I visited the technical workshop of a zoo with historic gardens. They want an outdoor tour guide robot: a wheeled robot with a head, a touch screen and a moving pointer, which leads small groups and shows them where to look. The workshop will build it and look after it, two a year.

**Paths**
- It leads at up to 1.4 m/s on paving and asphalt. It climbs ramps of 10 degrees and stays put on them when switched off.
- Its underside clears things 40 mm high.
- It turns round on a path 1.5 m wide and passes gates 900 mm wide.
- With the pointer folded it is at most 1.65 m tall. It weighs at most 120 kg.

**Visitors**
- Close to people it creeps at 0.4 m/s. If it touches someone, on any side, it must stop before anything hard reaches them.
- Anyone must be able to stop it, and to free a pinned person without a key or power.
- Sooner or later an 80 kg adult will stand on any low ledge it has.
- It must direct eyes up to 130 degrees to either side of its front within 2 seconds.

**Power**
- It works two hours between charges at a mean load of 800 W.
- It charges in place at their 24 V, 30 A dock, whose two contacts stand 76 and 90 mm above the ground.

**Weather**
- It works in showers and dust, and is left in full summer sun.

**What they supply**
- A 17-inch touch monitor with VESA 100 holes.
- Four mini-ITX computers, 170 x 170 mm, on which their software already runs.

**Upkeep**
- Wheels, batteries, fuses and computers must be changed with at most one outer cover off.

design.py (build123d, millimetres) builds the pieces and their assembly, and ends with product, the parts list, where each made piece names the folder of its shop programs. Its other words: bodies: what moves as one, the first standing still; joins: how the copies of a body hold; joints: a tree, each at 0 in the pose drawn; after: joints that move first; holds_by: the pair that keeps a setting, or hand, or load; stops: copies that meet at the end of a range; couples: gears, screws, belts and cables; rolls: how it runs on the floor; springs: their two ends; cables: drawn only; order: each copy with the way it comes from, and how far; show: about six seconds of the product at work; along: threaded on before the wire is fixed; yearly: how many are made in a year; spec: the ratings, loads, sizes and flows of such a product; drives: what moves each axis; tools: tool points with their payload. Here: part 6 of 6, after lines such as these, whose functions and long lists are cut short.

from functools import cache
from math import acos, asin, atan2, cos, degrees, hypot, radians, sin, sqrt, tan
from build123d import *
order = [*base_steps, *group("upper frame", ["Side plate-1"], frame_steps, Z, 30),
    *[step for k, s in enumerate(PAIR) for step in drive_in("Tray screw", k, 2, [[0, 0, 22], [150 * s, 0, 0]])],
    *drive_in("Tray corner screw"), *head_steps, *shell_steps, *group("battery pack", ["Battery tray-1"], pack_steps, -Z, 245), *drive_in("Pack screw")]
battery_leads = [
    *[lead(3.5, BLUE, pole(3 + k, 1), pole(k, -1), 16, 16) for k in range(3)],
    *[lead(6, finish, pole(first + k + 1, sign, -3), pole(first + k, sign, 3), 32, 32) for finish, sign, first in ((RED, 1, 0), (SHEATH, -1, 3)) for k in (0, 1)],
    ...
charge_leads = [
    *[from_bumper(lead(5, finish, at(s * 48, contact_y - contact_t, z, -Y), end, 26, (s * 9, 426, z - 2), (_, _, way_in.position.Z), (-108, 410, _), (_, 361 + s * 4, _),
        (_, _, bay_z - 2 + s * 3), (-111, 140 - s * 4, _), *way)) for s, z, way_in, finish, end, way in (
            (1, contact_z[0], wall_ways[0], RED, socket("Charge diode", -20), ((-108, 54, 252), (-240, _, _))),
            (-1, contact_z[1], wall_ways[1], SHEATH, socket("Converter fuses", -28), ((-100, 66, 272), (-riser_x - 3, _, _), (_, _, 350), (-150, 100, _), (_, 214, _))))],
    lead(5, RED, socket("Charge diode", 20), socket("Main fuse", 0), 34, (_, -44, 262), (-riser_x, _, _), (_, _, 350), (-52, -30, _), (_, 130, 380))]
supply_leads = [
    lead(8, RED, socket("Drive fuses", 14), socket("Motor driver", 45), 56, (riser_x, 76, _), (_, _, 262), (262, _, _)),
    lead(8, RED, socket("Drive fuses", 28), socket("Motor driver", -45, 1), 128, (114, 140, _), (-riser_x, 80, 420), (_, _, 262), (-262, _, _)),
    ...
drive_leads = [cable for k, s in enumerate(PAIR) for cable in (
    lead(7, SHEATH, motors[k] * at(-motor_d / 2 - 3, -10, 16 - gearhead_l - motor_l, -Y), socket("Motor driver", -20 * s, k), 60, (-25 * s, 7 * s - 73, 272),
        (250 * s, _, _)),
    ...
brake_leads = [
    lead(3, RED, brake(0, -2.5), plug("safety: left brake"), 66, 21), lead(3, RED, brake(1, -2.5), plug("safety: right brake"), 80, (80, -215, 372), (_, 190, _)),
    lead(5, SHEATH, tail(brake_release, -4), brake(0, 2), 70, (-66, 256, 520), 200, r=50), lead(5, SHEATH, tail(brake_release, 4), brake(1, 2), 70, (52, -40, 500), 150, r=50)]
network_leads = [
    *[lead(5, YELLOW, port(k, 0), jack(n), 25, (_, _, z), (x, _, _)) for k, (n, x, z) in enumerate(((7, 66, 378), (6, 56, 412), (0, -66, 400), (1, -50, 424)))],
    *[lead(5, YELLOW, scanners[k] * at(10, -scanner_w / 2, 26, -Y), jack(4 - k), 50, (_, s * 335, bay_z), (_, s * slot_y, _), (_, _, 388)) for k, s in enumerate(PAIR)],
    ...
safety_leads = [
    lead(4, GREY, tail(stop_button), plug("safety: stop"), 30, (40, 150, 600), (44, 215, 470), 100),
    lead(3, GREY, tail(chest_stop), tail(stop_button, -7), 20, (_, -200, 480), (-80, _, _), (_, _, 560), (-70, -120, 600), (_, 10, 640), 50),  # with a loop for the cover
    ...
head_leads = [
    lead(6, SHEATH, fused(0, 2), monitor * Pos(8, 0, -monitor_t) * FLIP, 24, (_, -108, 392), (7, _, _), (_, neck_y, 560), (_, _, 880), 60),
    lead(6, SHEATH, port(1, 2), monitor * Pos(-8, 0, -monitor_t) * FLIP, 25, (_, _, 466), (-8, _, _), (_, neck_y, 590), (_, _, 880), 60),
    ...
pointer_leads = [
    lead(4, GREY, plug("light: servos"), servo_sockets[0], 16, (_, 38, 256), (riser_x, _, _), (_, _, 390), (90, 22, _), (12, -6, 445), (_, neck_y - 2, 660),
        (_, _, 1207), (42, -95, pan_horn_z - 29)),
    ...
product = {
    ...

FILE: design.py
    # Rails
    #   24 V battery: four strings of two 12 V 20 Ah batteries, 35 A running, 75 A peak; 100 A main fuse, main switch, then both fuse boxes (battery_leads, 16 mm2).
    #     Three strings are the pack, with its own 100 A fuse and a touch-proof plug that parts as its tray is lowered; the end batteries' string has a 40 A fuse at its pole.
    #     The minus is bonded to the chassis at one screw.
    #   24 V drives: 100 A contactor, then a 40 A fuse for each driver; 27 A each at most, in a turn (supply_leads, 6 mm2).
    #     The precharge resistor across the contactor keeps the drivers' capacitors charged, and passes 0.25 A at most.
    #   24 V charge: the two contact strips, 30 A against a standing load of 20; the charge diode keeps them dead away from the dock.
    #     Its 40 A fuse is on the battery's side of the main switch: switched off, the robot is dead and still charges (charge_leads, 6 mm2).
    #   12 V left: 20 A fuse, Converter-1, Power board-1, 18 A: Computer-1 and -2 (7.5 A fuses), monitor and light board (5 A), amplifier and front scanner (3 A), pointer (2.5 A)
    #   12 V right: 20 A fuse, Converter-2, Power board-2, 19 A: Computer-3 and -4 (7.5 A), projector and safety board (5 A), network switch and rear scanner (3 A)
    #   12 V from the safety relay's three outputs, each through two force-guided contacts: RUN, 0.6 A, for the contactor's coil, the pointer's relay on the light board
    #     and one safe-torque-off input of each driver; TORQUE for the other input; HOLD, 1.4 A, for both brakes
    #   5 V: a converter on each of the safety, light and lamp boards, 0.1 A: controller and bus driver
    # Drivers and inputs
    #   Drive motor-1 and -2: Motor driver-1 and -2, 20 A, 27 A peak; encoder and thermistor by a second cable (drive_leads).
    #     Each driver has seven cores from the safety board: RS-485, ground, logic supply, two safe-torque-off inputs, and its ready output.
    #   Brakes: a transistor and a 24 V suppressor each on the safety board. They lift only while the controller asks and both drivers are ready, so they also park the robot,
    #     and fall in when a driver trips. The brake release lifts them by two Bowden cables, with no key or power, and only while it is held (brake_leads).
    #   The two stop buttons in series, the brake release, the bumper's strips and the watchdog each open both of the safety relay's loops: the wheels lose torque and supply, the brakes fall in,
    #     and the pointer is switched off. The relay starts again when the reset button is pressed and let go, and only if the contactor's mirror contact shows that it has opened.
    #     Nothing bridges the bumper, and neither release nor reset needs a key: anyone frees a pinned person by pulling the brake release, whereupon the bumper's springs
    #     or a hand roll the robot clear, and anyone restarts it after a nudge; screen and speakers stay on, and say how (safety_leads).
    #   Twelve sonars: a sonar driver on each of the four panels, with its own plug on the safety board; both fans: safety board (safety_leads)
    #   Both level scanners and both eye cameras: network switch, which also powers the cameras (network_leads, head_leads)
    #   Inertial unit, light board and audio interface: Computer-1; safety board: Computer-4; amplifier: the audio interface's line output (network_leads)
    #   GPS antenna: the inertial unit, which feeds it through its coaxial lead (head_leads)
    #   Monitor, projector and pointer camera: Computer-2; face camera and chin scanner: Computer-4; USB powers these cameras and this scanner (head_leads, pointer_leads)
    #   Microphones (screened): audio interface; speakers: amplifier; eye boards: light board, ten cores and a supply switch each (head_leads)
    #   Servo-1, -2, -3 and the lamp board: a four-core 12 V and RS-485 bus from the light board, 0.34 mm2, from servo to servo (pointer_leads).
    #     Its 2.5 A fuse is on Power board-1, and feeds the pointer's relay by a core of its own in the light board's supply lead
    # Most cables hold several cores or a screen, and so their own way back; their plugs, and the ties that fix them to the frame, are not drawn
    "cables": battery_leads + charge_leads + supply_leads + drive_leads + brake_leads + network_leads + safety_leads + head_leads + pointer_leads,
    "order": order,
    "show": [
        {"move": {"roll": 600}, "seconds": 1.5},
        {"light": True, "move": {"lift": 80, "elbow": 70}, "seconds": 1.2},
        {"move": {"pan": 80}, "seconds": 0.9},
        {"move": {"pan": -80, "elbow": 110}, "seconds": 1.4},
        {"move": {"pan": 0, "elbow": 60}, "seconds": 0.8},
        {"move": {"lift": 0, "elbow": 0, "roll": 0}, "seconds": 1.5}],
    "spec": {"grams": 115000, "volts": 24, "watts": 800, "run_hours": 2, "mates": [["Monitor-1", "VESA 100"]]}}
